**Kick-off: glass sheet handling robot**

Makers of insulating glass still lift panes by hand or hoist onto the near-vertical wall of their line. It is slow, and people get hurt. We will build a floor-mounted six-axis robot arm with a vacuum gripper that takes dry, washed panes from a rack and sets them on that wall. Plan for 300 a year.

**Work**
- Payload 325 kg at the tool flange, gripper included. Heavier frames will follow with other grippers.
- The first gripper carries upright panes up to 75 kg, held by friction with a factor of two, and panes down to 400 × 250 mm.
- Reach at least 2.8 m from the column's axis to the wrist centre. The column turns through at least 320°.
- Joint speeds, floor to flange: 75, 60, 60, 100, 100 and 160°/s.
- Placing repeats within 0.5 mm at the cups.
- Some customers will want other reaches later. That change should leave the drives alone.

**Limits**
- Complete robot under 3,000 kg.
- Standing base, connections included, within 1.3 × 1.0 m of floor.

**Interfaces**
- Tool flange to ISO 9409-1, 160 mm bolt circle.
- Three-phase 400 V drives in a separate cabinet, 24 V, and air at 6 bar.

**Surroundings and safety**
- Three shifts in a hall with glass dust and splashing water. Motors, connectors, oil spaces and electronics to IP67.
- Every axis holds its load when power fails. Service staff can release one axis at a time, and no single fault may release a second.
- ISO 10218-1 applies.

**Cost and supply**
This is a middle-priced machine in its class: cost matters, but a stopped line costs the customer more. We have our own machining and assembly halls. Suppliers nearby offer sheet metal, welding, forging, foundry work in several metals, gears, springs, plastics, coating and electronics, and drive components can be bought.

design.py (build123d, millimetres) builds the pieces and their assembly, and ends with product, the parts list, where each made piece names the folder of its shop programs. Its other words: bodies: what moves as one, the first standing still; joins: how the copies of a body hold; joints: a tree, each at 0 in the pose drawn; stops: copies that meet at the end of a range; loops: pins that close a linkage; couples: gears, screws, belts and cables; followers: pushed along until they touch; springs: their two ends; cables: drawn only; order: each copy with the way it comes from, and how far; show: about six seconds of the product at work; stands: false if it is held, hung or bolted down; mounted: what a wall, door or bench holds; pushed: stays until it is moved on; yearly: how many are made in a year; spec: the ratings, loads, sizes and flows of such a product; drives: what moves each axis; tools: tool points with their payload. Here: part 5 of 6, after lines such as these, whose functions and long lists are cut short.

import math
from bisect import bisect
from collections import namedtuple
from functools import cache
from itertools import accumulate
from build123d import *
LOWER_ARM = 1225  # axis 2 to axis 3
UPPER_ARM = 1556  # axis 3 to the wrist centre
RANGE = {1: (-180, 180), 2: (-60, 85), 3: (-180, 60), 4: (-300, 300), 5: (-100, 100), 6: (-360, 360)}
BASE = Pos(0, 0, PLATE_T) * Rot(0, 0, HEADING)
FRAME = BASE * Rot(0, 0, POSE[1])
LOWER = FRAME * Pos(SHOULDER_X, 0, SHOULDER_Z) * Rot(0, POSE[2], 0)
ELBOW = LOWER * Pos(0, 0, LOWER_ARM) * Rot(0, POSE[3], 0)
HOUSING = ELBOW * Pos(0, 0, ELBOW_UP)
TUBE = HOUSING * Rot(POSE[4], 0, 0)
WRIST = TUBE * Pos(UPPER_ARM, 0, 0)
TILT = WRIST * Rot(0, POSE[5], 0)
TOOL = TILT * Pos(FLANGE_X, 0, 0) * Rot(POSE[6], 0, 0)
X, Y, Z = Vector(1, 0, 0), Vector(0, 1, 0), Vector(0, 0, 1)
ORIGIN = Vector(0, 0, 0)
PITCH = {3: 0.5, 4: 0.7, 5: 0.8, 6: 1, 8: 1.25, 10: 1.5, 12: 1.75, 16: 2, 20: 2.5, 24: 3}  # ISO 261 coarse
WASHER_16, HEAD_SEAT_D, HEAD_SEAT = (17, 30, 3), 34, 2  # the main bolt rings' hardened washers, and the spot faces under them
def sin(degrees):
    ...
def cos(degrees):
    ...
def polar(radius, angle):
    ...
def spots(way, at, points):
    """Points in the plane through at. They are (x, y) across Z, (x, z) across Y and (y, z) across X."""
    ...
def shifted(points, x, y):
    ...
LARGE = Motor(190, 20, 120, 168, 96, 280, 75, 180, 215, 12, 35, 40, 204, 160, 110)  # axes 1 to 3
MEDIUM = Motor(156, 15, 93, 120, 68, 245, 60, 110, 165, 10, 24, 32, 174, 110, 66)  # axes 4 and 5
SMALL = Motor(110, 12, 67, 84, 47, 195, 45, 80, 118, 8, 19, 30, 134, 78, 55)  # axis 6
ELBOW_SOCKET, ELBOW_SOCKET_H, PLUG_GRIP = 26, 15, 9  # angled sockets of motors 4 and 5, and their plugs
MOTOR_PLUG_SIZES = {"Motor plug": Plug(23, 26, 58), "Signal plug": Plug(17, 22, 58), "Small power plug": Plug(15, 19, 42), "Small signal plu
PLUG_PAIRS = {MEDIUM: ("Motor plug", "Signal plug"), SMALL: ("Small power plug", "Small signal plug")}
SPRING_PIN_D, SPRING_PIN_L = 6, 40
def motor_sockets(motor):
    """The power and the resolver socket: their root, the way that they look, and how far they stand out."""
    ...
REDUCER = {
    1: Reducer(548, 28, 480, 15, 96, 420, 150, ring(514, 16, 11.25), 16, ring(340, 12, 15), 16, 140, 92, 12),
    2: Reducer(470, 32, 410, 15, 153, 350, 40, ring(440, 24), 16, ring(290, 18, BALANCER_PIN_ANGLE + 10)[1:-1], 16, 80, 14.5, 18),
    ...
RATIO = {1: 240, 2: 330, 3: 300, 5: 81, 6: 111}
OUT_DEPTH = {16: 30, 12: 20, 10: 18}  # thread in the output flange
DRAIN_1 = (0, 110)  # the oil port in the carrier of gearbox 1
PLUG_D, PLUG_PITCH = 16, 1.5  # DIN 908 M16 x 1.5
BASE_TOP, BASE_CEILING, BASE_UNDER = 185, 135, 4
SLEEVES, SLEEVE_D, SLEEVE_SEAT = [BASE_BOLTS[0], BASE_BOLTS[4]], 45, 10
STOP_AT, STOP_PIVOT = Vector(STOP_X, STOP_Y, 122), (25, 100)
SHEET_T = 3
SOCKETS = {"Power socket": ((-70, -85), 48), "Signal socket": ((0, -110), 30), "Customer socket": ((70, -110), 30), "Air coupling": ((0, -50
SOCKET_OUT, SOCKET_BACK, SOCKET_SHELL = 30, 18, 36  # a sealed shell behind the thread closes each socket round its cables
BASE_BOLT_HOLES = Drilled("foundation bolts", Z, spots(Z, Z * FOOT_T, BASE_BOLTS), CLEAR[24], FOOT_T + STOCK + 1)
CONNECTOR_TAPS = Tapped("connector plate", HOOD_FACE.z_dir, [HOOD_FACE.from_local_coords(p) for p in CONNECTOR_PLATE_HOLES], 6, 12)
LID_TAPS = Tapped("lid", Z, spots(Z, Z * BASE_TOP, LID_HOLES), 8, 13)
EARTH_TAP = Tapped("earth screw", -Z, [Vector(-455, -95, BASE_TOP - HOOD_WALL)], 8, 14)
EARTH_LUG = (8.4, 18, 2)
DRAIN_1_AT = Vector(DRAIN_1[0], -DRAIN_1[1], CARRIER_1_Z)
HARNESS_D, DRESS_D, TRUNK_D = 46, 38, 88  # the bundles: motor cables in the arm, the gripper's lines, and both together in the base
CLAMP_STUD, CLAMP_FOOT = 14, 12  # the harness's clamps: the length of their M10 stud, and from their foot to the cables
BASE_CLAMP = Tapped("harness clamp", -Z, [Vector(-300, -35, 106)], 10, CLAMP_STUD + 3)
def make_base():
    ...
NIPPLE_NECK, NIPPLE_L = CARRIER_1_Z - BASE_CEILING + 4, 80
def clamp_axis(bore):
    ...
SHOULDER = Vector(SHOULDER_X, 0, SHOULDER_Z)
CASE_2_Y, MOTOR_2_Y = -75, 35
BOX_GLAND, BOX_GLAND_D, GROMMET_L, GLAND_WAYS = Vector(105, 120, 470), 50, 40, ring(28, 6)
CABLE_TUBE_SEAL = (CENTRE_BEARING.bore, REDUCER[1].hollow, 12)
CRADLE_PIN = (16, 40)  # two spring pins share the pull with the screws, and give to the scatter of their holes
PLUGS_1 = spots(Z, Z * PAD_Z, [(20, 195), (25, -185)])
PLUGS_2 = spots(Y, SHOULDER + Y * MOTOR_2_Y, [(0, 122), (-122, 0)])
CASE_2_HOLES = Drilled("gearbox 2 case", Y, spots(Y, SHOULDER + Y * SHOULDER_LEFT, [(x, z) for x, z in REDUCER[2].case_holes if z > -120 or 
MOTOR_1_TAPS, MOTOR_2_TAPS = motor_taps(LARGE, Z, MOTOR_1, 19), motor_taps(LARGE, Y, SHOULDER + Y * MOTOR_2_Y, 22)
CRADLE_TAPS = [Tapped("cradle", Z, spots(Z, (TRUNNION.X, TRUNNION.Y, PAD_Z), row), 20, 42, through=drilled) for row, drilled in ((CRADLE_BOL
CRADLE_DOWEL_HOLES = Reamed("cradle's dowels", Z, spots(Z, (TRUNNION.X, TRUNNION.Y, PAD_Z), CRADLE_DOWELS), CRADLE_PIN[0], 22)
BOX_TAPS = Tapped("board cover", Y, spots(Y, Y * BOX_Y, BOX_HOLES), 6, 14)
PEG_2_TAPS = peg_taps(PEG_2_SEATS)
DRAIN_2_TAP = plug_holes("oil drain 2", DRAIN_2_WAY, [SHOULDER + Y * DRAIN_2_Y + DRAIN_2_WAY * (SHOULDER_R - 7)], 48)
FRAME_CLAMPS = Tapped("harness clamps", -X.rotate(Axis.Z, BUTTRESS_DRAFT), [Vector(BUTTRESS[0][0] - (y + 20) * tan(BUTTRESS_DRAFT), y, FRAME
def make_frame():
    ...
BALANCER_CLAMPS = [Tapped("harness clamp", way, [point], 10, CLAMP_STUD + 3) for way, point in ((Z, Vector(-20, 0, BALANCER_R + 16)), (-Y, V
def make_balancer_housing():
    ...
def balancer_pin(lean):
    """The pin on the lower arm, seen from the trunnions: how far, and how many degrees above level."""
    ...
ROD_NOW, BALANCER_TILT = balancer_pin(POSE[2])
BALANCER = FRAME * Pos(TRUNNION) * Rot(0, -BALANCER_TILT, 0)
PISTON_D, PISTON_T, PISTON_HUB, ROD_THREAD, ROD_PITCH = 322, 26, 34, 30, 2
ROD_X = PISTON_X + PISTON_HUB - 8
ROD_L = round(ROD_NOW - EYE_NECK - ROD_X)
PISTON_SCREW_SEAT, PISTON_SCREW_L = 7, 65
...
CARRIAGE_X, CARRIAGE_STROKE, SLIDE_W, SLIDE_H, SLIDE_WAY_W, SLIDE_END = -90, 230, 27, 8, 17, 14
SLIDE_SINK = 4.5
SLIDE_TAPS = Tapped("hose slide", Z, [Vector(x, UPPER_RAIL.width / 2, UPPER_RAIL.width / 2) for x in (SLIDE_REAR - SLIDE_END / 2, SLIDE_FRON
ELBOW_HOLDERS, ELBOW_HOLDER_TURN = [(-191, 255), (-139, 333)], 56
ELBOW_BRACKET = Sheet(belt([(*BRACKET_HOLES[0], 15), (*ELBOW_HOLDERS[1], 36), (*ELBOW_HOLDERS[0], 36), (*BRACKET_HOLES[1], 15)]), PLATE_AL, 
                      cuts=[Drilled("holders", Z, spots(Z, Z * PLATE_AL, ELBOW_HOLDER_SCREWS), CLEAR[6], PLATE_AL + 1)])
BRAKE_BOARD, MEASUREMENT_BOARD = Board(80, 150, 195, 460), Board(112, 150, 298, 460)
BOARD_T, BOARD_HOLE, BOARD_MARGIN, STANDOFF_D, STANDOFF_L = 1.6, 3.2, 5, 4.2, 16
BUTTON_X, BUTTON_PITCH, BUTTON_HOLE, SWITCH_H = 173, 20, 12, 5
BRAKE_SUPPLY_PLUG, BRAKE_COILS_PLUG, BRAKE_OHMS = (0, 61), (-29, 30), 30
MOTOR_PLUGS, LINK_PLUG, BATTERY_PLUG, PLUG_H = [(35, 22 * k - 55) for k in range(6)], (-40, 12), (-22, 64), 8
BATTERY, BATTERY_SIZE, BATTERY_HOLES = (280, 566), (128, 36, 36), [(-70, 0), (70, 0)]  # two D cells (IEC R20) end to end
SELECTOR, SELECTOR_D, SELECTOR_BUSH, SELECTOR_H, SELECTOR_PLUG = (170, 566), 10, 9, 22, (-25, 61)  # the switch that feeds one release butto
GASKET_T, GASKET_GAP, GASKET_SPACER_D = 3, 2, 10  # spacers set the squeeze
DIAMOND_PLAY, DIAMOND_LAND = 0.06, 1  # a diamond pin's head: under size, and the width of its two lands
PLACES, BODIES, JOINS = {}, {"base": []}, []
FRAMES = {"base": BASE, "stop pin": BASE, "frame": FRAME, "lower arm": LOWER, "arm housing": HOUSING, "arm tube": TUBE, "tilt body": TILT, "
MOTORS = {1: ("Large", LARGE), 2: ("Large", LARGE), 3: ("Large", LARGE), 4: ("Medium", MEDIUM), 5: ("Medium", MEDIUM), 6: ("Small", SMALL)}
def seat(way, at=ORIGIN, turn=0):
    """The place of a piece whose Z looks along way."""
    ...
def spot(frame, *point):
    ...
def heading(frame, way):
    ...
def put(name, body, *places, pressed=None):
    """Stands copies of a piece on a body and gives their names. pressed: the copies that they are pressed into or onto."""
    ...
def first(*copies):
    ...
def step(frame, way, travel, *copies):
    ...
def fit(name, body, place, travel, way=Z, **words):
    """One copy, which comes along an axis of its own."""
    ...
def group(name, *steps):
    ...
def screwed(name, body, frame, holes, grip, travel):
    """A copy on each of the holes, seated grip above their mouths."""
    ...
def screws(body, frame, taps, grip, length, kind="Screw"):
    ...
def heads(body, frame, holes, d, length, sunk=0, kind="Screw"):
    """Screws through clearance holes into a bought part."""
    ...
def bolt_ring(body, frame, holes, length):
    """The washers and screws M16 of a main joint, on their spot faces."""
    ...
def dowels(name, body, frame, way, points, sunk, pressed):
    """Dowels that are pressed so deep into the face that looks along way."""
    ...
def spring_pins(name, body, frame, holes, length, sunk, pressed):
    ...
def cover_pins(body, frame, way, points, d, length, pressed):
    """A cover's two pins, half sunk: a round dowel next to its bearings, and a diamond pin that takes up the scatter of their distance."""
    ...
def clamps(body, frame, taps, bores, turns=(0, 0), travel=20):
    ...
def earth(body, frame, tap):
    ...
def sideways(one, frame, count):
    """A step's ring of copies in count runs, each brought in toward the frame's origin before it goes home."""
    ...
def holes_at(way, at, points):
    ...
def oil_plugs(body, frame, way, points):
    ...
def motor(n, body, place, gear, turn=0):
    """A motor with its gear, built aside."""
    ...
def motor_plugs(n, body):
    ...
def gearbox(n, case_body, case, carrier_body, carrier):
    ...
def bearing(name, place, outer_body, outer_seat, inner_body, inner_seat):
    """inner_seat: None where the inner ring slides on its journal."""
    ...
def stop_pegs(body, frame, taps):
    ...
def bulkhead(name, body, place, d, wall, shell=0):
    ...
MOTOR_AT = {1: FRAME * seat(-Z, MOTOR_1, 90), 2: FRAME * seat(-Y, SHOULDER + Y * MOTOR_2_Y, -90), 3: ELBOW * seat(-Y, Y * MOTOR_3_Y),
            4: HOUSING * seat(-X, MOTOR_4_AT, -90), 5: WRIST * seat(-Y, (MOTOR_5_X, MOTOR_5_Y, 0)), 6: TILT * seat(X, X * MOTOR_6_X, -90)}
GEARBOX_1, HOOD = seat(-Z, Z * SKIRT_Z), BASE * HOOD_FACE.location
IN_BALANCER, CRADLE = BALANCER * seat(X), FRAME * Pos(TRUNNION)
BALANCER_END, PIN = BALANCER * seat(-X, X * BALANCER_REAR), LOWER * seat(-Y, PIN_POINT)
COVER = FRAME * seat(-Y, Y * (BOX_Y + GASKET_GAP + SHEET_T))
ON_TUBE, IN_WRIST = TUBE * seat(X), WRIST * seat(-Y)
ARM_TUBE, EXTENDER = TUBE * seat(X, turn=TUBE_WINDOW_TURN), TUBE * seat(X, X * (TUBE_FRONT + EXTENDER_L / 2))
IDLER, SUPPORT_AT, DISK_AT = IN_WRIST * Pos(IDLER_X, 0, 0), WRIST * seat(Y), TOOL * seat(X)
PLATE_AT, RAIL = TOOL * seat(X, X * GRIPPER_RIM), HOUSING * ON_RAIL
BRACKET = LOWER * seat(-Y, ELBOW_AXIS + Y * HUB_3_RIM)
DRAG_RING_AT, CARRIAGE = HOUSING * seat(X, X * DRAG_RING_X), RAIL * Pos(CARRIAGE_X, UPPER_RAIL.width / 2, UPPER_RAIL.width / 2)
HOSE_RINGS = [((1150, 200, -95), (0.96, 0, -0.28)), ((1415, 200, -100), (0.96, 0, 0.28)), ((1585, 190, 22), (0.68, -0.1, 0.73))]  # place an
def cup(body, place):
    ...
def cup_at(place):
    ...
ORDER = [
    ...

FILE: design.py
    group("wrist",
          first(put("Wrist housing", "arm tube", WRIST)),
          fit("Blanking cap", "arm tube", WRIST * seat(X, X * CROTCH_X), 20, pressed=["Wrist housing-1"]),
          screwed("Small damper", "arm tube", WRIST, DAMPER_5_TAPS, 0, 15),
          step(WRIST, X, 260, ["@tilt body"]),
          step(WRIST, -Y, 80, gearbox(5, "arm tube", WRIST * seat(Y, Y * CASE_5_Y), "tilt body", TILT * seat(Y, Y * CASE_5_Y)), put("Gearbox 5 input shaft", "wheel 5", IN_WRIST),
               put("Gearbox 5 pilot bearing", "tilt body", TILT * seat(Y, Y * (CASE_5_Y - REDUCER[5].pilot_h)))),
          screws("arm tube", WRIST, CASE_5_TAPS, REDUCER[5].flange_t, 30),
          screws("tilt body", TILT, CARRIER_5_TAPS, REDUCER[5].height + REDUCER[5].pilot_h, 100),
          motor_plugs(6, "tilt body"),
          fit("Support", "arm tube", SUPPORT_AT, 70),
          screws("arm tube", WRIST, SUPPORT_TAPS, SUPPORT_FLANGE_T - SUPPORT_SINK, 16),
          motor(5, "arm tube", MOTOR_AT[5], "Pinion 5", TURN_5), step(WRIST, -Y, 260, ["@motor 5"]),
          screws("arm tube", WRIST, MOTOR_5_TAPS, MEDIUM.flange_t, 30),
          motor_plugs(5, "arm tube"),
          fit("Motor 6 connector", "arm tube", WRIST * seat(Y, CONNECTOR_6), 10),
          screws("arm tube", WRIST, CONNECTOR_6_TAPS, CONNECTOR_6_LUG, 12, "Button screw"),
          fit("Idler pin", "arm tube", IDLER, 30, pressed=["Wrist housing-1"]),
          group("idler",
                first(put("Idler 5", "idler 5", IDLER * Rot(0, 0, TURN_IDLER))),
                step(IDLER, -Z, 30, bearing("Idler bearing", IDLER * Pos(0, 0, TEETH_5[0]), "idler 5", "Idler 5-1", "arm tube", "Idler pin-1")),
                fit("Circlip", "idler 5", IDLER * Pos(0, 0, TEETH_5[0] - CIRCLIP[2]), 12, -Z)),
          step(IDLER, Z, 30, ["@idler"]),
          fit("Idler washer", "arm tube", IDLER * Pos(0, 0, IDLER_END), 10),
          screws("arm tube", WRIST, IDLER_TAP, IDLER_END + IDLER_WASHER_T + IDLER_TAP.points[0].Y, 100),
          fit("Wheel 5", "wheel 5", IN_WRIST, 40, pressed=["Gearbox 5 input shaft-1"]),
          step(IN_WRIST, Z, 20, bearing("Input bearing", IN_WRIST * Pos(0, 0, -INPUT_BEARING_Y), "arm tube", "Wrist gear cover-1", "wheel 5", "Gearbox 5 input shaft-1")),
          cover_pins("arm tube", WRIST, -Y, RIGHT_DOWEL_HOLES.points, 6, 16, "Wrist housing-1"),
          fit("Wrist gear cover", "arm tube", WRIST, 90, -Y),
          screws("arm tube", WRIST, RIGHT_COVER_TAPS, COVER_FLANGE, 20),
          oil_plugs("arm tube", WRIST, -Y, PLUGS_5)),
    group("gripper plate",
          first(put("Cup plate", "tool", PLATE_AT)),
          screwed("Cup connector", "tool", PLATE_AT, CUP_PLATE.cuts[1], 0, 30),
          *(step(PLATE_AT, -Z, 35, put("Cylinder body", "tool", PLATE_AT * Pos(*place, 0)), put("Cylinder rod", f"cup {k}", PLATE_AT * Pos(*place, 0))) for k, place in enumerate(SLIDING_CUPS, 1)),
          step(PLATE_AT, -Z, 10, *(put(name, "tool", PLATE_AT * Pos(*unit.place, 0)) for name, unit in AIR_UNITS.items())),
          heads("tool", PLATE_AT, holes_at(Z, Z * PLATE_AL, CYLINDER_SCREWS + AIR_UNIT_SCREWS), 6, 20, kind="Button screw")),
    group("rail",
          first(put("Upper rail", "arm housing", RAIL)),
          fit("Holder arm", "arm housing", RAIL * Pos(0, 0, UPPER_RAIL.width / 2), 10),
          heads("arm housing", RAIL, holes_at(-Z, Z * -UPPER_RAIL.width / 2, ARM_SCREWS), 8, 50),
          step(RAIL, Z, 10, put("Hose holder", "arm housing", RAIL * Pos(ARM_X, ARM_Y, UPPER_RAIL.width / 2 + PLATE_AL))),
          heads("arm housing", RAIL, holes_at(-Z, Z * UPPER_RAIL.width / 2, shifted(HOLDER_HOLES, ARM_X, ARM_Y)), 6, 20, kind="Button screw"),
          fit("Hose guide", "arm housing", RAIL * Pos(FRONT_HOLDER_X, UPPER_RAIL.width / 2, UPPER_RAIL.width / 2), 10),
          heads("arm housing", RAIL, holes_at(-Z, Z * -UPPER_RAIL.width / 2, FRONT_HOLDER_SCREWS), 6, 50),
          step(RAIL, Z, 10, put("Hose slide", "arm housing", RAIL), put("Hose carriage", "hose carriage", CARRIAGE)),
          screws("arm housing", RAIL, SLIDE_TAPS, SLIDE_H - SLIDE_SINK, 12),
          step(RAIL, Z, 70, put("Hose spring", "arm housing", CARRIAGE * seat(X, (HOLDER_L / 2, 0, HOLDER_AXIS)))),
          step(RAIL, -Y, 10, put("Rail link", "arm housing", *(RAIL * seat(-Y, X * x) for x in LINKS_X))),
          heads("arm housing", RAIL, holes_at(Y, Y * UPPER_RAIL.width, [(x, 0) for x in LINKS_X]), 8, 50),
          fit("Lower rail", "arm housing", RAIL, 10, Y),
          heads("arm housing", RAIL, holes_at(Y, Y * LOWER_RAIL.width, [(x, LOWER_RAIL.z) for x in LINKS_X]), 8, 40)),
    group("elbow bracket",
          first(put("Elbow bracket", "lower arm", BRACKET)),
          step(BRACKET, -Z, 10, *(put(name, "lower arm", LOWER * seat(Y, ELBOW_AXIS + Vector(x, HUB_3_RIM, z), -ELBOW_HOLDER_TURN)) for name, (x, z) in zip(("Hose guide", "Hose holder"), ELBOW_HOLDERS))),
          heads("lower arm", BRACKET, ELBOW_BRACKET.cuts[0], 6, 20, kind="Button screw")),

    first(put("Foundation plate", "base", BASE)),
    step(BASE, Z, 15, put("Guide sleeve", "base", *(BASE * Pos(x, y, 0) for x, y in SLEEVES))),
    step(BASE, Z, 30, ["@pedestal"]),
    *sideways(screwed("Washer M24", "base", BASE, BASE_BOLT_HOLES, 0, 10), BASE, 4),
    *sideways(screwed("Bolt M24x80", "base", BASE, BASE_BOLT_HOLES, 4, 85), BASE, 4),
    step(HOOD, Z, 25 + SOCKET_SHELL, ["@connector plate"]),
    screws("base", BASE, CONNECTOR_TAPS, SHEET_T, 12, "Button screw"),
    fit("Base lid", "base", BASE * Pos(0, 0, BASE_TOP), 10),
    screws("base", BASE, LID_TAPS, SHEET_T, 12, "Button screw"),
    oil_plugs("frame", FRAME, Z, PLUGS_1),
    screwed("Flush oil plug", "frame", FRAME, DRAIN_2_TAP, -1, 16),
    clamps("frame", FRAME, FRAME_CLAMPS, [HARNESS_D, DRESS_D], [90, 90]),
    step(FRAME, -Y, 45, gearbox(2, "frame", FRAME * seat(-Y, SHOULDER + Y * CASE_2_Y), "lower arm", LOWER * seat(-Y, Y * CASE_2_Y))),
    *bolt_ring("frame", FRAME, CASE_2_HOLES, 110),
    *stop_pegs("frame", FRAME, PEG_2_TAPS),
    group("lower arm",
          first(put("Lower arm", "lower arm", LOWER)),
          *(screwed("Damper", "lower arm", LOWER, tap, 0, 20) for tap in DAMPER_TAPS),
          clamps("lower arm", LOWER, ARM_CLAMPS, [HARNESS_D] * 2, [90, 90 + ARM_CLAMP_LEAN], 150),
          clamps("lower arm", LOWER, DRESS_CLAMPS, [DRESS_D] * 2, [90, 90]),
          fit("Arm grommet", "lower arm", LOWER * seat(-Y, ARM_ENTRY), 40, pressed=["Lower arm-1"]),
          fit("Arm grommet", "lower arm", LOWER * seat(X, ARM_EXIT, 90), 40, pressed=["Lower arm-1"]),
          *earth("lower arm", LOWER, ARM_EARTH_TAP)),
    step(LOWER, -Y, 120, ["@lower arm"]),
    *bolt_ring("lower arm", LOWER, CARRIER_2_HOLES, 60),
    oil_plugs("frame", FRAME, Y, PLUGS_2),
    motor(2, "frame", MOTOR_AT[2], "Input gear 2"), step(FRAME, Y, 110, ["@motor 2"]),
    screws("frame", FRAME, MOTOR_2_TAPS, LARGE.flange_t, 35),
    spring_pins("Cradle pin", "frame", FRAME, CRADLE_DOWEL_HOLES, CRADLE_PIN[1], CRADLE_PIN[1] / 2, "Frame-1"),
    fit("Cradle", "frame", CRADLE, 30),
    *(screwed("Screw M20x65", "frame", FRAME, row, CRADLE_SEAT_Z - CRADLE_UNDER, 340) for row in CRADLE_TAPS),
    step(BALANCER, -X, 760, ["@balancer"]),
    *(fit("Trunnion pin", "frame", CRADLE * seat(way, way * TRUNNION_PIN_Y), 90) for way in (Y, -Y)),
    screwed("Dog screw", "frame", CRADLE, EAR_TAPS, DOG_GROOVE[0] - EAR_D / 2 + SET_SCREW_L, 40),
    *(clamps("balancer", BALANCER, tap, [HARNESS_D], [turn]) for tap, turn in zip(BALANCER_CLAMPS, (90, 0))),
    {"put": put("Eye spacer", "lower arm", PIN), "path": [heading(LOWER, Vector(PIN_POINT.X, 0, PIN_POINT.Z) * -1.1), heading(LOWER, Y * -150)]},
    fit("Balancer pin", "lower arm", PIN, 120, pressed=["Lower arm-1"]),
    screwed("Set screw", "lower arm", LOWER, PIN_LOCK_TAP, PIN_R - PIN_BOSS_D / 2 + SET_SCREW_L, 70),
    motor(1, "frame", MOTOR_AT[1], "Input gear 1"), step(FRAME, Z, 65, ["@motor 1"]),
    screws("frame", FRAME, MOTOR_1_TAPS, LARGE.flange_t, 35),
    step(FRAME, Y, 70, ["@boards"]),
    screws("frame", FRAME, BOX_TAPS, GASKET_GAP + SHEET_T, 16, "Button screw"),
    step(LOWER, Y, 120, ["@arm housing"]),
    *bolt_ring("lower arm", LOWER, CARRIER_3_HOLES, 60),
    fit("Extender", "arm tube", EXTENDER, 15),
    *sideways(screws("arm tube", ARM_TUBE, TUBE_FLANGE_TAPS, ARM_FLANGE_T, 50), TUBE, 4),
    step(TUBE, X, 15, ["@wrist"]),
    *sideways(screws("arm tube", WRIST, WRIST_FLANGE_TAPS, ARM_FLANGE_T, 50), TUBE, 4),
    fit("Window plug", "arm tube", ARM_TUBE * Pos(0, 0, TUBE_WINDOW_Z), 30, X, pressed=["Arm tube-1"]),
    fit("Cable guide", "arm housing", HOUSING * seat(X, X * (GEAR_COVER_X - GUIDE_DISK_T)), 10, -Z),
    screwed("Washer M6", "arm housing", HOUSING, GUIDE_TAPS, GUIDE_DISK_T, 10),
    screws("arm housing", HOUSING, GUIDE_TAPS, GUIDE_DISK_T + WASHER_6_T, 20),
    fit("Rear cover", "arm housing", HOUSING, 25, -X),
    screws("arm housing", HOUSING, GEAR_COVER_TAPS._replace(points=GEAR_COVER_TAPS.points[len(GEAR_COVER_HOLES):]), CASE_RIM - GEAR_COVER_X + REAR_BOSS_H, 60),
    fit("Wrist cable cover", "arm tube", WRIST, 15, Y),
    screws("arm tube", WRIST, LEFT_COVER_TAPS, LEFT_COVER_SEAT - WRIST_LEFT, 20),
    screws("arm tube", WRIST, SPARE_TAPS, 0, 8, "Button screw"),
    fit("Rail post", "arm housing", HOUSING * seat(-Y, Y * RAIL_ORIGIN.Y), 10, -Z),
    screws("arm housing", ELBOW, RAIL_TAPS, PLATE_AL, 22),
    step(RAIL, Y, 15, ["@rail"]),
    *(heads("arm housing", RAIL, holes_at(Y, Y * rail.width, [(x, rail.z) for x in POST_SCREWS_X]), 8, rail.width + PLATE_AL) for rail in (UPPER_RAIL, LOWER_RAIL)),
    step(LOWER, -Y, 90, ["@elbow bracket"]),
    screws("lower arm", LOWER, BRACKET_TAPS, PLATE_AL, 25),
    dowels("Dowel 12x24", "tool", DISK_AT, Z, spots(Z, ORIGIN, [TOOL_DOWEL]), 12, "Turning disk-1"),
    fit("Gripper box", "tool", TOOL, 20, X),
    screwed("Heavy washer", "tool", TOOL, TOOL_SCREW_HOLES, -HEAD_SEAT, 10),
    screws("tool", DISK_AT, TOOL_TAPS._replace(points=spots(Z, ORIGIN, TOOL_HOLES)), GRIPPER_FLOOR - HEAD_SEAT + TOOL_WASHER[2], 45),
    *bulkhead("Hose gland", "tool", TOOL * seat(-X, HOSE_ENTRY), HOSE_THREAD, GRIPPER_FLOOR - GRIPPER_BACK),
    screwed("Feeler", "tool", TOOL, FEELER_TAP, 0, 20),
    step(TOOL, X, 70, ["@gripper plate"]),
    screws("tool", TOOL, CUP_PLATE_TAPS, PLATE_AL, 20, "Button screw"),
    *(cup(f"cup {k}", cup_at(place)) for k, place in enumerate(SLIDING_CUPS, 1)),
    *(cup("tool", cup_at(place)) for place in FIXED_CUPS),
    step(TUBE, Y, 80, put("Hose ring", "arm tube", *(TUBE * seat(Vector(way).normalized(), point) for point, way in HOSE_RINGS))),  # they ride on the hose, which hangs free beside the arm tube
    fit("Glass sheet", "tool", TOOL * seat(X, X * (CUP_BACK + CUP_H)), 20),
]
JOINS += [["Board gasket-1", "Board cover-1", "glue"], ["Snap ring-1", "Cable tube-1", "snap"], ["Circlip-1", "Idler 5-1", "snap"]]

# ================================================================ harness
GREY, BLACK, PURPLE = "#3a3c40 plastic", "black rubber", "#7b2a63 plastic"
YELLOW, BLUE, EARTH_GREEN = "#d8c25a plastic", "#3f86ad plastic", "#9fb52a plastic"
Station = namedtuple("Station", "body point way")


def route(body, *points, frame=None):
    """Stations on one body: each is (x, y, z), or (x, y, z, the way there)."""
    frame = frame or FRAMES[body]
    return [Station(body, Vector(spot(frame, *p[:3])), Vector(heading(frame, Vector(p[3]).normalized())) if len(p) > 3 else None) for p in points]


def aimed(stations):
    """Gives each station a way, from its neighbours."""
    legs = [(b.point - a.point).normalized() for a, b in zip(stations, stations[1:])]
    return [s if s.way else s._replace(way=(a + b).normalized()) for s, a, b in zip(stations, legs[:1] + legs, legs + legs[-1:])]


def strand(stations, radius, angle):
    """One cable's own line within a bundle."""
    out, side = [], Vector(1, 2, 3)
    for s in aimed(stations):
        side = (side - s.way * side.dot(s.way)).normalized()
        out.append(s._replace(point=s.point + side * (radius * cos(angle)) + s.way.cross(side) * (radius * sin(angle))))
    return out


def cable(d, finish, *stretches):
    return {"d": d, "finish": finish, "through": [[s.body, [round(v, 1) for v in s.point], [round(v, 3) for v in s.way]] for s in aimed(sum(stretches, []))]}


def from_socket(name, radius=0, angle=0):
    (x, y), _ = SOCKETS[name]
    return strand(route("base", (x, y, SHEET_T - SOCKET_BACK - SOCKET_SHELL, -Z), (x, y, -90, -Z), frame=HOOD), radius, angle)


def to_motor(n, body, which, lead=30):
    """The end in a motor's power (0) or signal (1) socket."""
    sizes = MOTORS[n][1]
    points, way, height = motor_sockets(sizes)
    height = MOTOR_PLUG_SIZES[PLUG_PAIRS[sizes][which]].length if sizes in PLUG_PAIRS else height
    return route(body, *((*(points[which] + way * (height + by)), -way) for by in ((lead, 0) if lead else (0,))), frame=MOTOR_AT[n])


def out_of_box(y=0, z=0):
    """Through one hole of the grommet."""
    return route("frame", *((BOX_GLAND.X + x, BOX_GLAND.Y + y, BOX_GLAND.Z + z, -X) for x in (45, -10)))


def branch(y, z):
    """Where cores leave their cable, at the grommet's inner face."""
    return route("frame", (BOX_GLAND.X + GROMMET_L, BOX_GLAND.Y + y, BOX_GLAND.Z + z, -X))


def in_clamp(body, taps, k, bore, way, frame=None):
    return route(body, (*(taps.points[k] + taps.way * clamp_axis(bore)), way), frame=frame)


def at_connector_6(which, end):
    """Where a cable meets the rear (-1) or the front (1) of motor 6's connector."""
    length, _, height = CONNECTOR_6_SIZE
    return route("arm tube", (*(CONNECTOR_6 + Vector(end * length / 2, height / 2 + 1, 11 - 22 * which)), X), frame=WRIST)


def on_board(board, x, y, z):
    return route("frame", (board.x + x, board.z + y, z, Z), frame=COVER)


UP_AXIS_1 = route("base", (-440, -30, 50, X)) + in_clamp("base", BASE_CLAMP, 0, TRUNK_D, X) + route("base", (-100, -12, 62), (0, 0, 150, Z)) + route("frame", (0, 0, 380, Z))
ROUND_BALANCER = (in_clamp("frame", FRAME_CLAMPS, 0, HARNESS_D, Z) + route("frame", (40, -50, 645), (-40, -40, 740), (-150, -50, 795), (-260, -100, 825)) + route("balancer", (5, 130, 223), frame=BALANCER)
                  + in_clamp("balancer", BALANCER_CLAMPS[0], 0, HARNESS_D, -Y, BALANCER) + route("balancer", (25, -115, 195), (130, -170, 145), frame=BALANCER) + in_clamp("balancer", BALANCER_CLAMPS[1], 0, HARNESS_D, X, BALANCER))
# Each of the two loops is laid so that it is never taut and never bends under a radius of 70 in its axis's whole range
AXIS_2_LOOP = route("balancer", (375, -190, 110), (490, -250, 85), (580, -330, 125), frame=BALANCER) + route("lower arm", (55, -690, 155), (75, -655, 275), (50, -560, 365), (20, -440, 405))  # 1000 long, for a span of 880 at most
AXIS_3_LOOP = route("lower arm", (220, -230, 890), (245, -140, 890), (185, -70, 895), (50, -60, 925)) + route("arm housing", (165, -115, -360), (35, -165, -392), (-100, -125, -380))  # 960 long, for a way of 780 at most
INTO_LOWER_ARM = route("lower arm", (*(ARM_ENTRY - Y * 4), Y), (*(ARM_ENTRY + Y * 30), Y), (ARM_ENTRY.X, -262, ARM_ENTRY.Z + 70, Z)) + in_clamp("lower arm", ARM_CLAMPS, 0, HARNESS_D, Z)
OUT_OF_LOWER_ARM = route("lower arm", (-30, -280, 750)) + in_clamp("lower arm", ARM_CLAMPS, 1, HARNESS_D, Z.rotate(Axis.Y, ARM_CLAMP_LEAN)) + route("lower arm", (*(ARM_EXIT - X * 30), X), (*(ARM_EXIT + X * 4), X))
UP_LOWER_ARM = ROUND_BALANCER + AXIS_2_LOOP + INTO_LOWER_ARM + OUT_OF_LOWER_ARM + AXIS_3_LOOP + in_clamp("arm housing", DRUM_CLAMP, 0, HARNESS_D, Y, ELBOW)
UNDER_ELBOW = route("arm housing", (-225, 85, -340, (-4, 1, 3)), (-316, 75, -200, Z), (-313, 70, -120))
ALONG_TUBE = route("arm tube", (600, 0, 0, X), (UPPER_ARM - 560, 0, 0, X), (UPPER_ARM - 440, 50, 0))
TO_MOTOR_3 = route("arm housing", (-122, 80, -378), (-70, 240, -385))
TO_MOTOR_4 = route("arm housing", (-75, 80, -385), (40, 120, -390), (200, 160, -290), (230, 185, -170), (150, 188, -66))
LEAD_6_Y, LEAD_6_SPIRAL = WRIST_LEFT + 8, (84, 84, 84, 82, 78)  # under the cable cover: the outer lead's radius at each sixth of a turn
LEAD_6_HOOKS = [((-73, 131, 0), (-28, 134, 30), (6, 118, 17)), ((-61, 135, -9), (-33, 134, 17), (-10, 115, 12))]

def in_wrist(n, which):
    """From the elbow through the guide disk and the arm tube to motor 5's plug or motor 6's connector."""
    k = 2 * (n - 5) + which
    (y, z), side = GUIDE_WAYS[k], 1 - 2 * which
    guide = route("arm housing", (GEAR_COVER_X - 34, y + 12, z - 40), (GEAR_COVER_X - GUIDE_DISK_T, y, z, X), (-150, y, z, X))
    if n == 5:
        end = route("arm tube", (-392, 92, -16 - 12 * side), frame=WRIST) + to_motor(5, "arm tube", which, 14)
    else:
        end = route("arm tube", (-390, 105, 38 + 7 * side), (-330, 133, 38 + 7 * side, X), (-250, 133, 40 + 9 * side, X), frame=WRIST) + at_connector_6(which, -1)
    return strand(UNDER_ELBOW, 13, 90 * k) + guide + strand(ALONG_TUBE, 12, 90 * k) + end


def lead_6(which):
    """One of motor 6's two leads. From the connector it lies a loose turn round axis 5, like a clock spring, and then goes to its plug in the hollow support: some 600 long for 100 degrees each way."""
    spiral = spots(Y, Y * LEAD_6_Y, [polar(radius - 12 * which, 110 - 60 * k) for k, radius in enumerate(LEAD_6_SPIRAL)])
    return at_connector_6(which, 1) + route("arm tube", *map(tuple, spiral), *LEAD_6_HOOKS[which], frame=WRIST) + to_motor(6, "tilt body", which, 0)


def to_axis(n, which):
    """From the middle of the frame to a motor."""
    if n == 1:
        return route("frame", (20, 50 + 80 * which, 520)) + to_motor(1, "frame", which, 20)
    if n == 2:
        return route("frame", (-10 + 40 * which, 150 + 40 * which, 540), (20 + 40 * which, 260, 690), (130, 277, 770)) + to_motor(2, "frame", which)
    arm = strand(UP_LOWER_ARM, 15, 90 * n + 45 * which)
    return arm + (in_wrist(n, which) if n > 4 else strand(TO_MOTOR_3 if n == 3 else TO_MOTOR_4, 9, 180 * which) + to_motor(n, "arm housing", which, 50 if n == 3 else 10))


OVER_BALANCER = (in_clamp("frame", FRAME_CLAMPS, 1, DRESS_D, Z) + route("frame", (-20, -100, 700), (-90, -110, 870), (-280, -130, 835), (-460, -220, 840), (-490, -380, 870), (-340, -470, 930))
                 + in_clamp("lower arm", DRESS_CLAMPS, 0, DRESS_D, Z) + in_clamp("lower arm", DRESS_CLAMPS, 1, DRESS_D, Z) + route("lower arm", (-150, -395, 1180)))
THROUGH_ELBOW_HOLDERS = route("lower arm", (-262, -325, LOWER_ARM + 150), *((x, HUB_3_RIM + HOLDER_AXIS, LOWER_ARM + z, (cos(ELBOW_HOLDER_TURN), 0, sin(ELBOW_HOLDER_TURN))) for x, z in ELBOW_HOLDERS))
HOSE_START = (ARM_X + HOLDER_L / 2, ARM_Y, UPPER_RAIL.width / 2 + PLATE_AL + HOLDER_AXIS, -X)
HIGH_LOOP = route("arm housing", (-400, -200, -40), (-400, -20, -140), (-340, 200, -225), (-180, 385, -250), (-80, 455, -190), (10, 475, -45), (20, 455, 105), (25, 415, 240))
MIDDLE_LOOP = route("arm housing", (-420, -220, -70), (-410, -60, -185), (-330, 150, -295), (-235, 330, -340), (-160, 430, -325), (-75, 490, -240), (0, 510, -105), (25, 490, 75), (25, 440, 225))
LOW_LOOP = route("arm housing", (-400, -225, -40), (-385, -150, -140), (-270, -80, -280), (-90, 60, -420), (10, 200, -470), (85, 330, -430), (130, 415, -345), (125, 450, -225), (75, 455, -55), (40, 440, 150))
DRESS_LINES = [(YELLOW, "Air coupling", MIDDLE_LOOP), (BLACK, "Customer socket", MIDDLE_LOOP), (BLUE, "Air coupling", HIGH_LOOP), (BLACK, "Customer socket", HIGH_LOOP), (BLUE, "Air coupling", LOW_LOOP), (YELLOW, "Customer socket", LOW_LOOP)]
HOSE = (route("arm housing", HOSE_START, frame=RAIL) + route("arm housing", (-180, 345, 320), (-280, 270, 325), (-345, 140, 320), (-345, 10, 300), (-290, -85, 280), (-190, -95, 285), (-100, -5, 290), (-10, 125, 285))
        + route("hose carriage", (0, 0, HOLDER_AXIS, X), frame=CARRIAGE) + route("arm housing", (FRONT_HOLDER_X, UPPER_RAIL.width / 2, UPPER_RAIL.width / 2 + HOLDER_AXIS, X), frame=RAIL) + route("arm housing", (635, 190, 170))
        + route("arm tube", (870, 200, 20), *((*point, way) for point, way in HOSE_RINGS)) + route("tool", (HOSE_ENTRY.X - HOSE_GLAND_OUT, HOSE_ENTRY.Y, HOSE_ENTRY.Z, X)))


def air_port(name, row=0, column=0):
    unit = AIR_UNITS[name]
    y, z = (middle + pitch * (k - (count - 1) / 2) for middle, pitch, k, count in zip(unit.place, AIR_PORT_PITCH, (column, row), (unit.columns, unit.rows)))
    return route("tool", (GRIPPER_RIM - unit.height - AIR_PORT_H, y, z, X))


def air_line(start, end):
    """A hose between two ports that look toward the gripper's floor."""
    middle = TOOL.inverse() * Pos((start[0].point + end[0].point) / 2)
    return cable(AIR_HOSE_D, BLUE, backwards(start), route("tool", (44, middle.position.Y, middle.position.Z)), end)


def cylinder_port(k, offset=0):
    return route("tool", (GRIPPER_RIM - CYLINDER_L, SLIDING_CUPS[k][0] + offset, SLIDING_CUPS[k][1], X))


def backwards(stations):
    return [s._replace(way=s.way and -s.way) for s in stations[::-1]]


FROM_COUPLING = route("tool", (HOSE_ENTRY.X + HOSE_GLAND_BACK, HOSE_ENTRY.Y, HOSE_ENTRY.Z, X), (48, 108, 56))
TO_FEELER = route("tool", (62, 84, 78), (96, 88, 94), (FEELER.X, FEELER.Y - 14, 97, Y), (FEELER.X, FEELER.Y, FEELER.Z - FEELER_STUD, Z))
GRIPPER_FEEDS = [(BLUE, air_port("Ejector", 4)), (BLACK, air_port("Ejector", 3)), (BLUE, air_port("Ejector", 2)), (BLACK, air_port("Valve terminal", 4, 1)), (BLUE, air_port("Valve terminal", 4, 2)), (BLACK, TO_FEELER)]
VACUUM_PORTS, STROKE_PORTS = [(3, 2), (3, 0), (1, 0), (1, 2)], [(3, 1), (4, 0), (0, 0), (0, 2)]  # of the valve terminal, for each sliding cup
EARTH_LUG_AT = EARTH_TAP.points[0] - Z * EARTH_LUG[2] - X * (EARTH_LUG[1] / 2)
ARM_EARTH_LUG_AT = ARM_EARTH_TAP.points[0] - Y * 4 - Z * (EARTH_LUG[1] / 2)
# Supply, from the cabinet outside the cell, which holds the drives and the mains fuses:
#   motor power: 6 drives, 3 x 400 V, 45 A peak on axes 1 to 3 (4 x 4 mm2), 22 A on 4 to 6 (4 x 1.5 mm2), by the power socket; one cable to each motor
#   earth: the power socket's earth pin and the earth terminal go to a screw of their own in the base; each motor's earth core bonds the link that carries it, and a wire of its own the lower arm
#   brakes: 24 V, 4.8 A from an isolated supply, by the signal socket to the brake board. Two monitored contactors, one for each stop channel, break both poles of the run line, so that no single fault keeps a coil live;
#   the release buttons have a service line of their own, whose two poles are closed only while the cabinet's service key is turned and the drives are off; each changes one brake's two wires over to it, and the selector on the board cover feeds one pole of the line to one button at a time, or to none
#   logic: 24 V, 0.3 A and the serial link (4 Mbit/s), by the same socket and cable to the measurement board; the battery (7.2 V) keeps the turn counts
#   each motor's resolver, winding thermistor and brake (0.8 A): one cable of ten cores to the boards' box; inside the grommet its brake pair branches off to the brake board
#   24 V, 2 A and the gripper's signals, by the customer socket, and air at 6 bar: three cables and three air lines, to valve terminal, ejector and feeler;
#   vacuum: from the ejector and its check valve to the reservoir and the valve terminal, and through a valve each to the six cups; four more valves push the sliding cups out
#   the stop buttons, gate switches and enabling switch act in the cabinet, on two channels: the drives brake and hold, the brake contactors drop, and then the drives' contactors (stop category 1)
# While the hose is fitted, the controller keeps the turns of axes 4 and 6 within what its carriage pays out.
CABLES = [
    *(cable(14 if n < 4 else 10, GREY, from_socket("Power socket", 15, 60 * n), strand(UP_AXIS_1, 17, 60 * n), to_axis(n, 0)) for n in MOTORS),
    *(cable(8, BLACK, on_board(MEASUREMENT_BOARD, *MOTOR_PLUGS[n - 1], STANDOFF_L + BOARD_T + PLUG_H), route("frame", (215, 125 + 6 * n, 470)), out_of_box(*GLAND_WAYS[n - 1]), to_axis(n, 1)) for n in MOTORS),
    cable(10, GREY, lead_6(0)), cable(8, BLACK, lead_6(1)),
    cable(10, BLACK, from_socket("Signal socket"), UP_AXIS_1, route("frame", (20, 70, 460)), backwards(out_of_box()), route("frame", (BRAKE_BOARD.x, 520, 108), (BRAKE_BOARD.x, 575, 48, -Z), (BRAKE_BOARD.x, BRAKE_BOARD.z + BRAKE_SUPPLY_PLUG[1] + 14, 11, -Y), frame=COVER)),
    cable(6, GREY, route("frame", (BRAKE_BOARD.x - BRAKE_COILS_PLUG[0] + 9, BRAKE_BOARD.z + BRAKE_COILS_PLUG[1], STANDOFF_L - 4, X), (240, 492, 26, Z), (225, 490, 85), frame=COVER), branch(7, 12)),
    cable(5, BLACK, on_board(MEASUREMENT_BOARD, *LINK_PLUG, STANDOFF_L + BOARD_T + PLUG_H), route("frame", (235, 160, 462)), branch(0, 0)),
    cable(4, GREY, route("frame", (*SELECTOR, SHEET_T + SELECTOR_H, Z), (SELECTOR[0], 544, 55), frame=COVER), backwards(on_board(BRAKE_BOARD, *SELECTOR_PLUG, STANDOFF_L + BOARD_T + PLUG_H))),
    cable(3, "red plastic", route("frame", (BATTERY[0], BATTERY[1] - 10, STANDOFF_L + BATTERY_SIZE[2], Z), frame=COVER), route("frame", (285, 170, 540)), backwards(on_board(MEASUREMENT_BOARD, *BATTERY_PLUG, STANDOFF_L + BOARD_T + PLUG_H))),
    *(cable(12, finish, from_socket(socket, 7, 60 * k), strand(UP_AXIS_1, 38, 60 * k), strand(OVER_BALANCER + THROUGH_ELBOW_HOLDERS, 13, 60 * k), strand(loop, 9, 180 * k), strand(route("arm housing", (ARM_X + 60, *HOSE_START[1:]), HOSE_START, frame=RAIL), 13, 60 * k))
      for k, (finish, socket, loop) in enumerate(DRESS_LINES)),
    cable(HOSE_D, PURPLE, HOSE),
    *(cable(6, finish, strand(FROM_COUPLING, 8, 60 * k), end) for k, (finish, end) in enumerate(GRIPPER_FEEDS)),
    air_line(air_port("Ejector", 0), air_port("Reservoir")),
    air_line(air_port("Ejector", 1), air_port("Valve terminal", 2, 2)),
    *(air_line(air_port("Valve terminal", *port), cylinder_port(k)) for k, port in enumerate(VACUUM_PORTS)),
    *(air_line(air_port("Valve terminal", *port), cylinder_port(k, CYLINDER_AIR_PORT)) for k, port in enumerate(STROKE_PORTS)),
    *(air_line(air_port("Valve terminal", row, 1), route("tool", (70, y, z, X), (GRIPPER_RIM - CONNECTOR_BACK + 4, y, z, X))) for row, (y, z) in zip((2, 1), FIXED_CUPS)),
    *(cable(7, EARTH_GREEN, from_socket(name), route("base", (*EARTH_LUG_AT, X))) for name in ("Earth terminal", "Power socket")),
    cable(7, EARTH_GREEN, route("base", (*(EARTH_LUG_AT + X * EARTH_LUG[1] - Z * 3), X), (-385, -95, 105)), strand(UP_AXIS_1[1:], 28, 30), ROUND_BALANCER, AXIS_2_LOOP, route("lower arm", (45, -378, 445), (*ARM_EARTH_LUG_AT, Z))),
    cable(14, BLACK, route("base", (*(DRAIN_1_AT - Z * (NIPPLE_L - 4)), -Z), (-70, DRAIN_1_AT.Y, 36), (-300, -102, 24, -X)), backwards(from_socket("Oil drain"))),  # gearbox 1 drains through this hose
]

# ================================================================ pieces
WHITE, IRON, CAST_AL, PLATE_ALLOY, GEAR_STEEL = "#e6e4de paint", "ductile iron", "aluminium A356", "aluminium 6061-T6", "case-hardening steel 16MnCr5"
# The iron is EN-GJS-500-7, and the stop pegs' 42CrMo4 comes hardened and tempered
MADE = [  # material, finish, pieces
    (IRON, WHITE, "Base, Frame, Cradle, Balancer housing, Lower arm, Arm housing, Gear case, Arm tube, Extender, Wrist housing, Tilt body"),
    (IRON, "cast iron", "Piston"),
    (CAST_AL, WHITE, "Gear cover, Rear cover, Wrist gear cover, Wrist cable cover, Gripper box"),
    ("structural steel S355", "dark grey paint", "Foundation plate"),
    ("structural steel S355", WHITE, "Drag ring"),
    ("mild steel S235", WHITE, "Connector plate, Base lid, Hood floor, Board cover, Tilt cover, Balancer cover"),
    ("steel C45", "blackened steel", "Guide sleeve, Cable tube, Eye spacer, Support, Idler pin, Idler washer, Turning disk"),
    ("structural steel S355", "blackened steel", "Stop pin"),
    ("alloy steel 42CrMo4", "blackened steel", "Stop peg"),
    ("alloy steel 42CrMo4", "ground steel", "Balancer pin"),
    ("hardened shaft steel", "chrome", "Piston rod"),
    ("phosphor bronze", "bronze", "Guide ring"),
    ("spring steel", "blackened steel", "Outer spring, Middle spring, Inner spring, Hose spring"),
    (GEAR_STEEL, "ground steel", ", ".join([*GEARS, "Trunnion pin"])),
    (PLATE_ALLOY, "aluminium", "Cup plate, Rail post, Rail link, Holder arm, Elbow bracket"),
    ("aluminium 6063-T6", "aluminium", "Upper rail, Lower rail"),
    ("acetal (POM)", "black plastic", "Cable guide"),
    ("foam", BLACK, "Board gasket"),  # closed-cell EPDM with a skin, self-adhesive
    ("FR4", "green plastic", "Brake board, Measurement board"),
]
PIECES = {name: {"folder": name.lower().replace(" ", "_"), "material": material, "finish": finish} for material, finish, names in MADE for name in names.split(", ")}


def thread(d, z0, z1, points=((0, 0),), male=False, pitch=None):
    return [{"male": male, "d": d, "pitch": pitch or PITCH[d], "from": [round(x, 3), round(y, 3), z0], "to": [round(x, 3), round(y, 3), z1]} for x, y in points]


def bought(name, what, grams, material="steel", finish="zinc steel", **words):
    PIECES[name] = {"bought": what, "material": material, "finish": finish, "grams": grams, **words}


MOTOR_UNITS = {  # grams of housing, cap, stator, rotor, bearing, brake, resolver and shaft seal
    "Large": ("AC servo motor 6.6 kW, 42 N m at 1500 rpm, 120 N m peak, to 3300 rpm, 400 V, IP67, with resolver, thermistor and 24 V brake 90 N m", 5600, 930, 12300, 11700, 280, 4600, 300, 20),
    "Medium": ("AC servo motor 3.5 kW, 11 N m at 3000 rpm, 33 N m peak, to 4500 rpm, 400 V, IP67, with resolver, thermistor and 24 V brake 20 N m", 2800, 400, 6100, 3700, 90, 1800, 240, 10),
    "Small": ("AC servo motor 2 kW, 6.4 N m at 3000 rpm, 19 N m peak, 400 V, IP67, with resolver, thermistor and 24 V brake 12 N m", 1020, 190, 1690, 1910, 40, 640, 200, 7)}
MOTOR_PARTS = {"housing": ("aluminium", WHITE), "cap": ("aluminium", WHITE), "stator": ("electrical steel and copper", "copper"), "rotor": ("steel and magnets", "ground steel"), "bearing": ("bearing steel", "ground steel"),
               "brake": ("steel", "blackened steel"), "resolver": ("steel and copper", "zinc steel"), "seal": ("rubber FKM", BLACK)}
for size, (what, *weights) in MOTOR_UNITS.items():
    for (part, looks), grams in zip(MOTOR_PARTS.items(), weights):
        bought(f"{size} motor {part}", what, grams, *looks)
for size, where in (("Large", "pilot"), ("Medium", "pilot"), ("Medium", "flange"), ("Small", "flange")):
    bought(f"{size} motor {where} O-ring", MOTOR_UNITS[size][0], 2, "rubber FKM", BLACK)
for name, sizes in (("Medium motor cap", MEDIUM), ("Small motor housing", SMALL)):
    points, way, height = motor_sockets(sizes)
    PIECES[name]["threads"] = [{"male": True, "d": MOTOR_PLUG_SIZES[plug].thread, "pitch": 1, "from": list(point), "to": list(point + way * height)} for point, plug in zip(points, PLUG_PAIRS[sizes])]
for name, what, grams in (("Motor plug", "keyed circular plug M23, 3 pins and earth, 630 V 30 A, IP67", 90), ("Signal plug", "keyed circular plug M17, 12 pins, 60 V 3.6 A, IP67", 50),
                          ("Small power plug", "keyed circular plug M15, 3 pins and earth, 630 V 14 A, IP67", 35), ("Small signal plug", "keyed circular plug M12, 12 pins, 30 V 1.5 A, IP67", 20)):
    bought(name, what, grams, "brass", "nickel", threads=thread(MOTOR_PLUG_SIZES[name].thread, 0, PLUG_GRIP + 1, pitch=1))
bought("Motor 6 connector", "flat sealed connector pair, keyed and latched, 4 pins 500 V 16 A and 10 signal pins, IP67", 50, "PA6-GF30", "black plastic")

GEARBOX_UNITS = {  # rated N m at 15 rpm; grams of case, carrier, bearing, disk, crank, seal and O-ring
    1: (9000, 38200, 59000, 2600, 19900, 1600, 160, 12), 2: (11000, 46500, 53500, 2150, 32700, 3000, 135, 10), 3: (7500, 20900, 33900, 1800, 14200, 1900, 110, 8),
    5: (1500, 4700, 5100, 400, 2400, 340, 30, 5), 6: (600, 3300, 3850, 350, 1250, 240, 26, 4)}
GEARBOX_PARTS = {"case": ("steel", WHITE), "carrier": ("steel", "ground steel"), "bearing": ("bearing steel", "ground steel"), "disk": ("bearing steel", "ground steel"), "crank": ("steel", "ground steel"),
                 "seal": ("rubber FKM", BLACK), "O-ring": ("rubber NBR", BLACK)}
GEARBOX = {n: f"cycloidal reducer {RATIO[n]}:1, {unit[0]} N m at 15 rpm, with main bearings" for n, unit in GEARBOX_UNITS.items()}
for n, (_, *weights) in GEARBOX_UNITS.items():
    for (part, looks), grams in zip(GEARBOX_PARTS.items(), weights):
        bought(f"Gearbox {n} {part}", GEARBOX[n], grams, *looks)
    if n != 5:
        PIECES[f"Gearbox {n} carrier"]["threads"] = thread(REDUCER[n].out_screw, REDUCER[n].height, REDUCER[n].height - OUT_DEPTH[REDUCER[n].out_screw], REDUCER[n].out_holes)
PIECES["Gearbox 2 case"]["threads"] = thread(REDUCER[2].case_screw, 0, REDUCER[2].flange_t, REDUCER[2].case_holes)
PIECES["Gearbox 1 carrier"]["threads"] += thread(PLUG_D, REDUCER[1].height, REDUCER[1].height - 16, [DRAIN_1], pitch=PLUG_PITCH)
for name, n, grams in (("Input gear 1", 1, 390), ("Gearbox 1 centre gear", 1, 11200), ("Input gear 2", 2, 590), ("Input gear 3", 3, 1080), ("Gearbox 5 input shaft", 5, 170), ("Gearbox 5 pilot bearing", 5, 19), ("Input gear 6", 6, 160)):
    bought(name, GEARBOX[n], grams, "steel", "ground steel")

for name, what, outer, inner in (("Front", "taper roller bearing 32932, 160 x 220 x 38", 1030, 3000), ("Rear", "taper roller bearing 32928, 140 x 190 x 32", 620, 1900), ("Shaft", "taper roller bearing 25 x 52 x 16.25, class P5", 50, 100),
                                 ("Centre", "ball bearing 61824, 120 x 150 x 16", 380, 190), ("Support", "ball bearing 61914-2RS, 70 x 100 x 16", 230, 110), ("Idler", "ball bearing 6205, 25 x 52 x 15", 85, 45), ("Input", "ball bearing 6004, 20 x 42 x 12", 47, 22),
                                 ("Trunnion", "sealed and greased spherical roller bearing BS2-2207-2RS, 35 x 72 x 28, 88 kN", 370, 150)):
    for part, grams in (("outer", outer), ("inner", inner)):
        bought(f"{name} bearing {part} ring", what, grams, "bearing steel 100Cr6", "ground steel")
ROD_EYE, EYE_NECK_X = "rod end with sealed and greased spherical roller bearing BS2-2213-2RS, bore 65, M30x2, 180 kN", ROD_X + ROD_L - ROD_NOW
bought("Rod eye", ROD_EYE, 2300, finish=WHITE, threads=[{"male": True, "d": ROD_THREAD, "pitch": ROD_PITCH, "from": [EYE_NECK_X, 0, 0], "to": [EYE_NECK_X - 45, 0, 0]}])
bought("Eye bearing", ROD_EYE, 1550, "bearing steel 100Cr6", "ground steel")
bought("Dog screw", f"set screw with dog point ISO4028 M10x{SET_SCREW_L}, 45H", 11, finish="blackened steel", threads=thread(10, 0, DOG_L - SET_SCREW_L, male=True))
bought("Snap ring", "snap ring for shafts 120, groove 118 x 2.1", 27, "spring steel", "blackened steel", flexible=True)
bought("Circlip", "circlip for bores DIN 472 52 x 2, groove 55 x 2.15", 8, "spring steel", "blackened steel", flexible=True)
bought("Drag pin", "hardened dowel pin {} m6 x {}, steel, ISO 8734".format(*DRAG_PIN), 97, finish="ground steel")
bought("Sleeve buffer", "polyurethane buffer sleeve {1} x {2} on a steel bush for M16".format(*DRAG_BUFFER), 35, "polyurethane on steel", BLACK)
bought("Drain nipple", "hose nipple M16x1.5 with a long neck and sealing ring, for hose 13", 150, threads=thread(PLUG_D, 0, -12, male=True, pitch=PLUG_PITCH))
for bore in (DRESS_D, HARNESS_D, TRUNK_D):
    bought(f"Cable clamp {bore}", f"hinged cable clamp {bore} with a rubber lining, stud M10", 2 * bore, threads=thread(10, 0, -CLAMP_STUD, male=True))
bought("Arm grommet", f"slit oval grommet {WINDOW_L} x {WINDOW_W} for a bundle {HARNESS_D}, EPDM", 130, "rubber EPDM", BLACK)
bought("Piston screw", "socket cap screw M30x2x65, class 12.9", 650, finish="blackened steel", threads=thread(ROD_THREAD, 0, -PISTON_SCREW_L, male=True, pitch=ROD_PITCH))
bought("Cross pin", f"slotted spring pin ISO 8752 {SPRING_PIN_D} x {SPRING_PIN_L}, heavy duty, 26.04 kN", 5.289, "spring steel", "oiled spring steel")
bought("Stop pivot", "slotted spring pin ISO 8752 {} x {}, heavy duty, 438 kN".format(*STOP_PIVOT), 235, "spring steel", "oiled spring steel")
bought("Cradle pin", "slotted spring pin ISO 8752 {} x {}, heavy duty, 171 kN".format(*CRADLE_PIN), 38, "spring steel", "oiled spring steel")
bought("Carrier pin", "slotted spring pin ISO 8752 {} x {}, heavy duty, 104.1 kN".format(*CARRIER_PIN), 13, "spring steel", "oiled spring steel")
for d, length, grams in ((6, 16, 2.6), (8, 24, 7)):
    bought(f"Diamond pin {d}", f"hardened and ground dowel pin {d} p6 x {length} with a diamond head {d - DIAMOND_PLAY:.2f}", grams, finish="ground steel")
bought("Harness grommet", "slit sealing grommet 50 for six cables 8 and one 10, EPDM", 80, "rubber EPDM", BLACK)
for letter, hub in HUBS.items():
    bought(f"Key 4{letter}", "parallel key DIN6885 A {} x {} x {}, steel C45".format(*hub.key), 12, "steel C45", "ground steel")
bought("Shaft shim", "bearing shim 44 x 52 x 0.5, from a set in steps of 0.05", 3, finish="ground steel")
bought("Tube shim", "bearing shim 140 x 160 x 1, from a set in steps of 0.05", 36, finish="ground steel")
bought("Gasket spacer", f"spacer ring 6.4 x {GASKET_SPACER_D} x {GASKET_GAP}", 0.7)
bought("Heavy washer", "heavy washer DIN 7349 {} x {} x {}, hardened, 300 HV".format(*TOOL_WASHER), 27)
bought("Earth lug", "ring lug M8 for 16 mm2 on a toothed washer", 4, "copper", "zinc steel")
for name, sizes, grams in (("Cable tube seal", CABLE_TUBE_SEAL, 45), ("Tube seal", TUBE_SEAL, 190), ("Neck seal", NECK_SEAL, 60)):
    bought(name, "radial shaft seal {} x {} x {}, FKM".format(*sizes), grams, "rubber FKM", BLACK)
bought("Disk O-ring", "O-ring 107 x 3, NBR", 3, "rubber NBR", BLACK)
bought("Oil plug", "screw plug DIN908 M16x1.5 with captive sealing ring", 23, threads=thread(PLUG_D, 0, -11, male=True, pitch=PLUG_PITCH))
for name in ("Flush oil plug", "Jack hole plug"):
    bought(name, "screw plug DIN906 M16x1.5, coated thread", 12, threads=thread(PLUG_D, 0, -10, male=True, pitch=PLUG_PITCH))
bought("Damper", f"polyurethane buffer {DAMPER_D} x {DAMPER_H} on a steel plate, stud M10x16", 170, "polyurethane on steel", BLACK, threads=thread(10, 0, -16, male=True))
bought("Small damper", "polyurethane buffer 30 x 20 on a steel plate, stud M8x12", 35, "polyurethane on steel", BLACK, threads=thread(8, 0, -12, male=True))
bought("Button boot", f"sealing push button for a {BUTTON_HOLE} hole, with stem, silicone", 1, "silicone rubber", BLACK)
bought("Brake selector", "sealed rotary switch M10x0.75 with slotted spindle, 1 pole, off and 6 positions, break before make, 24 V 2 A, IP67", 25, "PA6-GF30", "black plastic", threads=thread(SELECTOR_D, 0, -SELECTOR_BUSH, male=True, pitch=0.75))
bought("Lock nut M10", "lock nut M10x0.75 for the rotary switch", 6, "brass", "nickel", threads=thread(SELECTOR_D, 0, -5, pitch=0.75))
bought("Blanking cap", "ribbed blanking cap 136, EPDM", 110, "rubber EPDM", "light grey plastic")
bought("Window plug", "blanking plug 64 for a 200 tube, EPDM", 70, "rubber EPDM", BLACK)
SOCKET_UNITS = {"Power socket": ("bulkhead socket M48, 24 pins and earth, 630 V 50 A, with a sealed back shell, IP67", 340), "Signal socket": ("bulkhead socket M30, 12 pins, 60 V 8 A, with a sealed back shell, IP67", 120), "Customer socket": ("bulkhead socket M30, 19 pins, 60 V 5 A, with a sealed back shell, IP67", 120),
                "Air coupling": ("bulkhead air coupling M22, 10 bar", 60), "Earth terminal": ("earth terminal M12, 16 mm2", 40), "Oil drain": ("bulkhead drain coupling M16 with a shut-off valve, for hose 13", 60)}
for name, (what, grams) in SOCKET_UNITS.items():
    bought(name, what, grams, "brass", "nickel", threads=thread(SOCKETS[name][1], 0, -SOCKET_BACK, male=True, pitch=1.5))
bought("Hose gland", "conduit gland M50x1.5 for corrugated hose 45, with a coupling for three air lines and three 24 V cables", 190, "aluminium", PURPLE, threads=thread(HOSE_THREAD, 0, -HOSE_GLAND_BACK, male=True, pitch=1.5))
for d in sorted({HOSE_THREAD, *(d for _, d in SOCKETS.values())}):
    bought(f"Lock nut M{d}", f"gland lock nut M{d}x1.5", round(0.6 * d), "brass", "nickel", threads=thread(d, 0, -5, pitch=1.5))
for name, finish in (("Hose holder", "#a3246b plastic"), ("Hose guide", "grey plastic")):
    bought(name, f"conduit {name.split()[1]} for hose 45, polyamide, two inserts M6", 110, "PA6-GF30", finish, threads=thread(6, 0, 12, HOLDER_HOLES))
bought("Hose ring", "wear ring for corrugated hose 45, polyamide", 45, "PA6", "grey plastic")
HOSE_SLIDE = f"flat linear guide {SLIDE_W} x {SLIDE_H} with end stops, and a carriage with a conduit clamp for hose {HOSE_D}"
bought("Hose slide", HOSE_SLIDE, 100, "aluminium", "aluminium")
bought("Hose carriage", HOSE_SLIDE, 130, "PA6-GF30", "black plastic")
bought("Battery", "lithium battery pack 7.2 V 17 Ah with fuse and blocking diode, in a hard case with lugs and lead", 230, "lithium cells in plastic", "blue plastic")
CYLINDER = "compact air cylinder 32 x 15 with hollow rod and a vacuum port of its own, spring return, push-in ports, rod G1/4"
bought("Cylinder body", CYLINDER, 240, "aluminium", "aluminium", threads=thread(6, 0, -12, CYLINDER_HOLES))
CYLINDER_END = CUP_BACK - CUP_HEX_H - GRIPPER_RIM
bought("Cylinder rod", CYLINDER, 110, "stainless steel", "stainless steel", threads=thread(PORT_D, CYLINDER_END, CYLINDER_END - PORT_L - 3, pitch=PORT_PITCH))
SUCTION_CUP = "vacuum suction cup 125 mm, flat, non-marking, G1/4 male, 570 N"
bought("Cup fitting", SUCTION_CUP, 55, "aluminium", "aluminium", threads=thread(PORT_D, -CUP_HEX_H, -CUP_HEX_H - PORT_L, male=True, pitch=PORT_PITCH))
CONNECTOR_END = CUP_BACK - CUP_HEX_H - CUP_FRONT
bought("Cup connector", f"bulkhead push-in connector M16x1.5 for hose {AIR_HOSE_D}, G1/4 female", 55, "brass", "nickel",
       threads=thread(PLUG_D, 0, -PLATE_AL - 2, male=True, pitch=PLUG_PITCH) + thread(PORT_D, CONNECTOR_END, CONNECTOR_END - PORT_L - 3, pitch=PORT_PITCH))
bought("Suction cup", SUCTION_CUP, 150, "rubber NBR", "#d2491e plastic")
for name, what, grams in (("Valve terminal", "valve terminal, ten 3/2 solenoid valves for air and vacuum, 24 V 10 W", 520), ("Ejector", "compact vacuum ejector 24 V 3 W with blow-off, check valve and vacuum switch", 380),
                          ("Reservoir", "vacuum reservoir 0.2 l", 240)):
    bought(name, what, grams, "aluminium", "black plastic", threads=thread(6, 0, -12, air_unit_holes(AIR_UNITS[name])))
bought("Feeler", "wobble-stick limit switch M8, 24 V", 55, "stainless steel", "stainless steel", threads=thread(8, 0, -FEELER_STUD, male=True))
bought("Glass sheet", "float glass {} x {} x {}".format(*GLASS), 16200, "glass", "clear", prop=True)
STANDARD = {"Screw": "ISO4762", "Button screw": "ISO7380", "Bolt": "ISO4017", "Washer": "ISO7089", "Dowel": "ISO2338"}
for kind, standard in STANDARD.items():
    for name in sorted(name for name in PLACES if name.rsplit(" ", 1)[0] == kind):
        PIECES[name] = {"bought": name.replace(kind, standard)}
PIECES.update({"Set screw": {"bought": f"ISO4026 M10x{SET_SCREW_L}"}, "Standoff": {"bought": f"STANDOFF M3x{STANDOFF_L}"}})


# ================================================================ joints
def hinge(name, on, moves, frame, axis, at=ORIGIN, **words):
    return {"name": name, "type": "hinge", "on": on, "moves": moves, "at": spot(frame, at), "axis": heading(frame, axis), **words}


def slide(name, on, moves, frame, axis, at, low, high, **words):
    return {**hinge(name, on, moves, frame, axis, at, range=[round(low, 2), round(high, 2)], **words), "type": "slide"}


def follows(follower, drive, ratio, *between, **words):
    return {"follows": follower, "drive": drive, "ratio": round(ratio, 5), "between": [name + "-1" for name in between], **words}


def swing(seconds, hose, **axes):
    return {"move": {"hose carriage": hose, **{f"axis {name[1]}": angle for name, angle in axes.items()}}, "seconds": seconds}


AXES = {1: ("base", "frame", FRAME, Z), 2: ("frame", "lower arm", LOWER, Y), 3: ("lower arm", "arm housing", ELBOW, Y), 4: ("arm housing", "arm tube", TUBE, X), 5: ("arm tube", "tilt body", TILT, Y), 6: ("tilt body", "tool", TOOL, X)}
MOTOR_ON = {1: "frame", 2: "frame", 3: "arm housing", 4: "arm housing", 5: "arm tube", 6: "tilt body"}
MOTOR_COPY = {1: 3, 2: 2, 3: 1, 4: 1, 5: 2, 6: 1}
TORQUE = {1: (8500, 14000), 2: (11700, 26000), 3: (10400, 17500), 4: (1500, 2700), 5: (1500, 2700), 6: (600, 1500)}  # N m, rated and peak
# Rated is the lesser of what motor and reducer bear without end at the motor's rated speed, which is 5 rpm or less at axes 2 and 3; top speed is for short moves.
# With the full load held still, axis 2 needs 11.1 kN m at most after the balancer (11.6 with the load at the cups), axis 3 needs 8.9, and axis 5, with the load at the cups, 1.4.
CENTRE_RATIO = 8  # motor 1 to the centre gear
BALANCER_SWING = [balancer_pin(lean)[1] - BALANCER_TILT for lean in range(RANGE[2][0], RANGE[2][1] + 1, 5)]

if __name__ == "__main__":
    assembly = Compound(children=[
        PLACES["Base"][0] * make_base(),  # Base-1
        PLACES["Frame"][0] * make_frame(),  # Frame-1
        PLACES["Cradle"][0] * make_cradle(),  # Cradle-1
        PLACES["Balancer housing"][0] * make_balancer_housing(),  # Balancer housing-1
        PLACES["Lower arm"][0] * make_lower_arm(),  # Lower arm-1
        PLACES["Arm housing"][0] * make_arm_housing(),  # Arm housing-1
        PLACES["Gear case"][0] * make_gear_case(),  # Gear case-1
        PLACES["Arm tube"][0] * make_arm_tube(),  # Arm tube-1
        PLACES["Extender"][0] * make_extender(),  # Extender-1
        PLACES["Wrist housing"][0] * make_wrist_housing(),  # Wrist housing-1
        PLACES["Tilt body"][0] * make_tilt_body(),  # Tilt body-1
        PLACES["Piston"][0] * make_piston(),  # Piston-1
        PLACES["Gear cover"][0] * make_gear_cover(),  # Gear cover-1
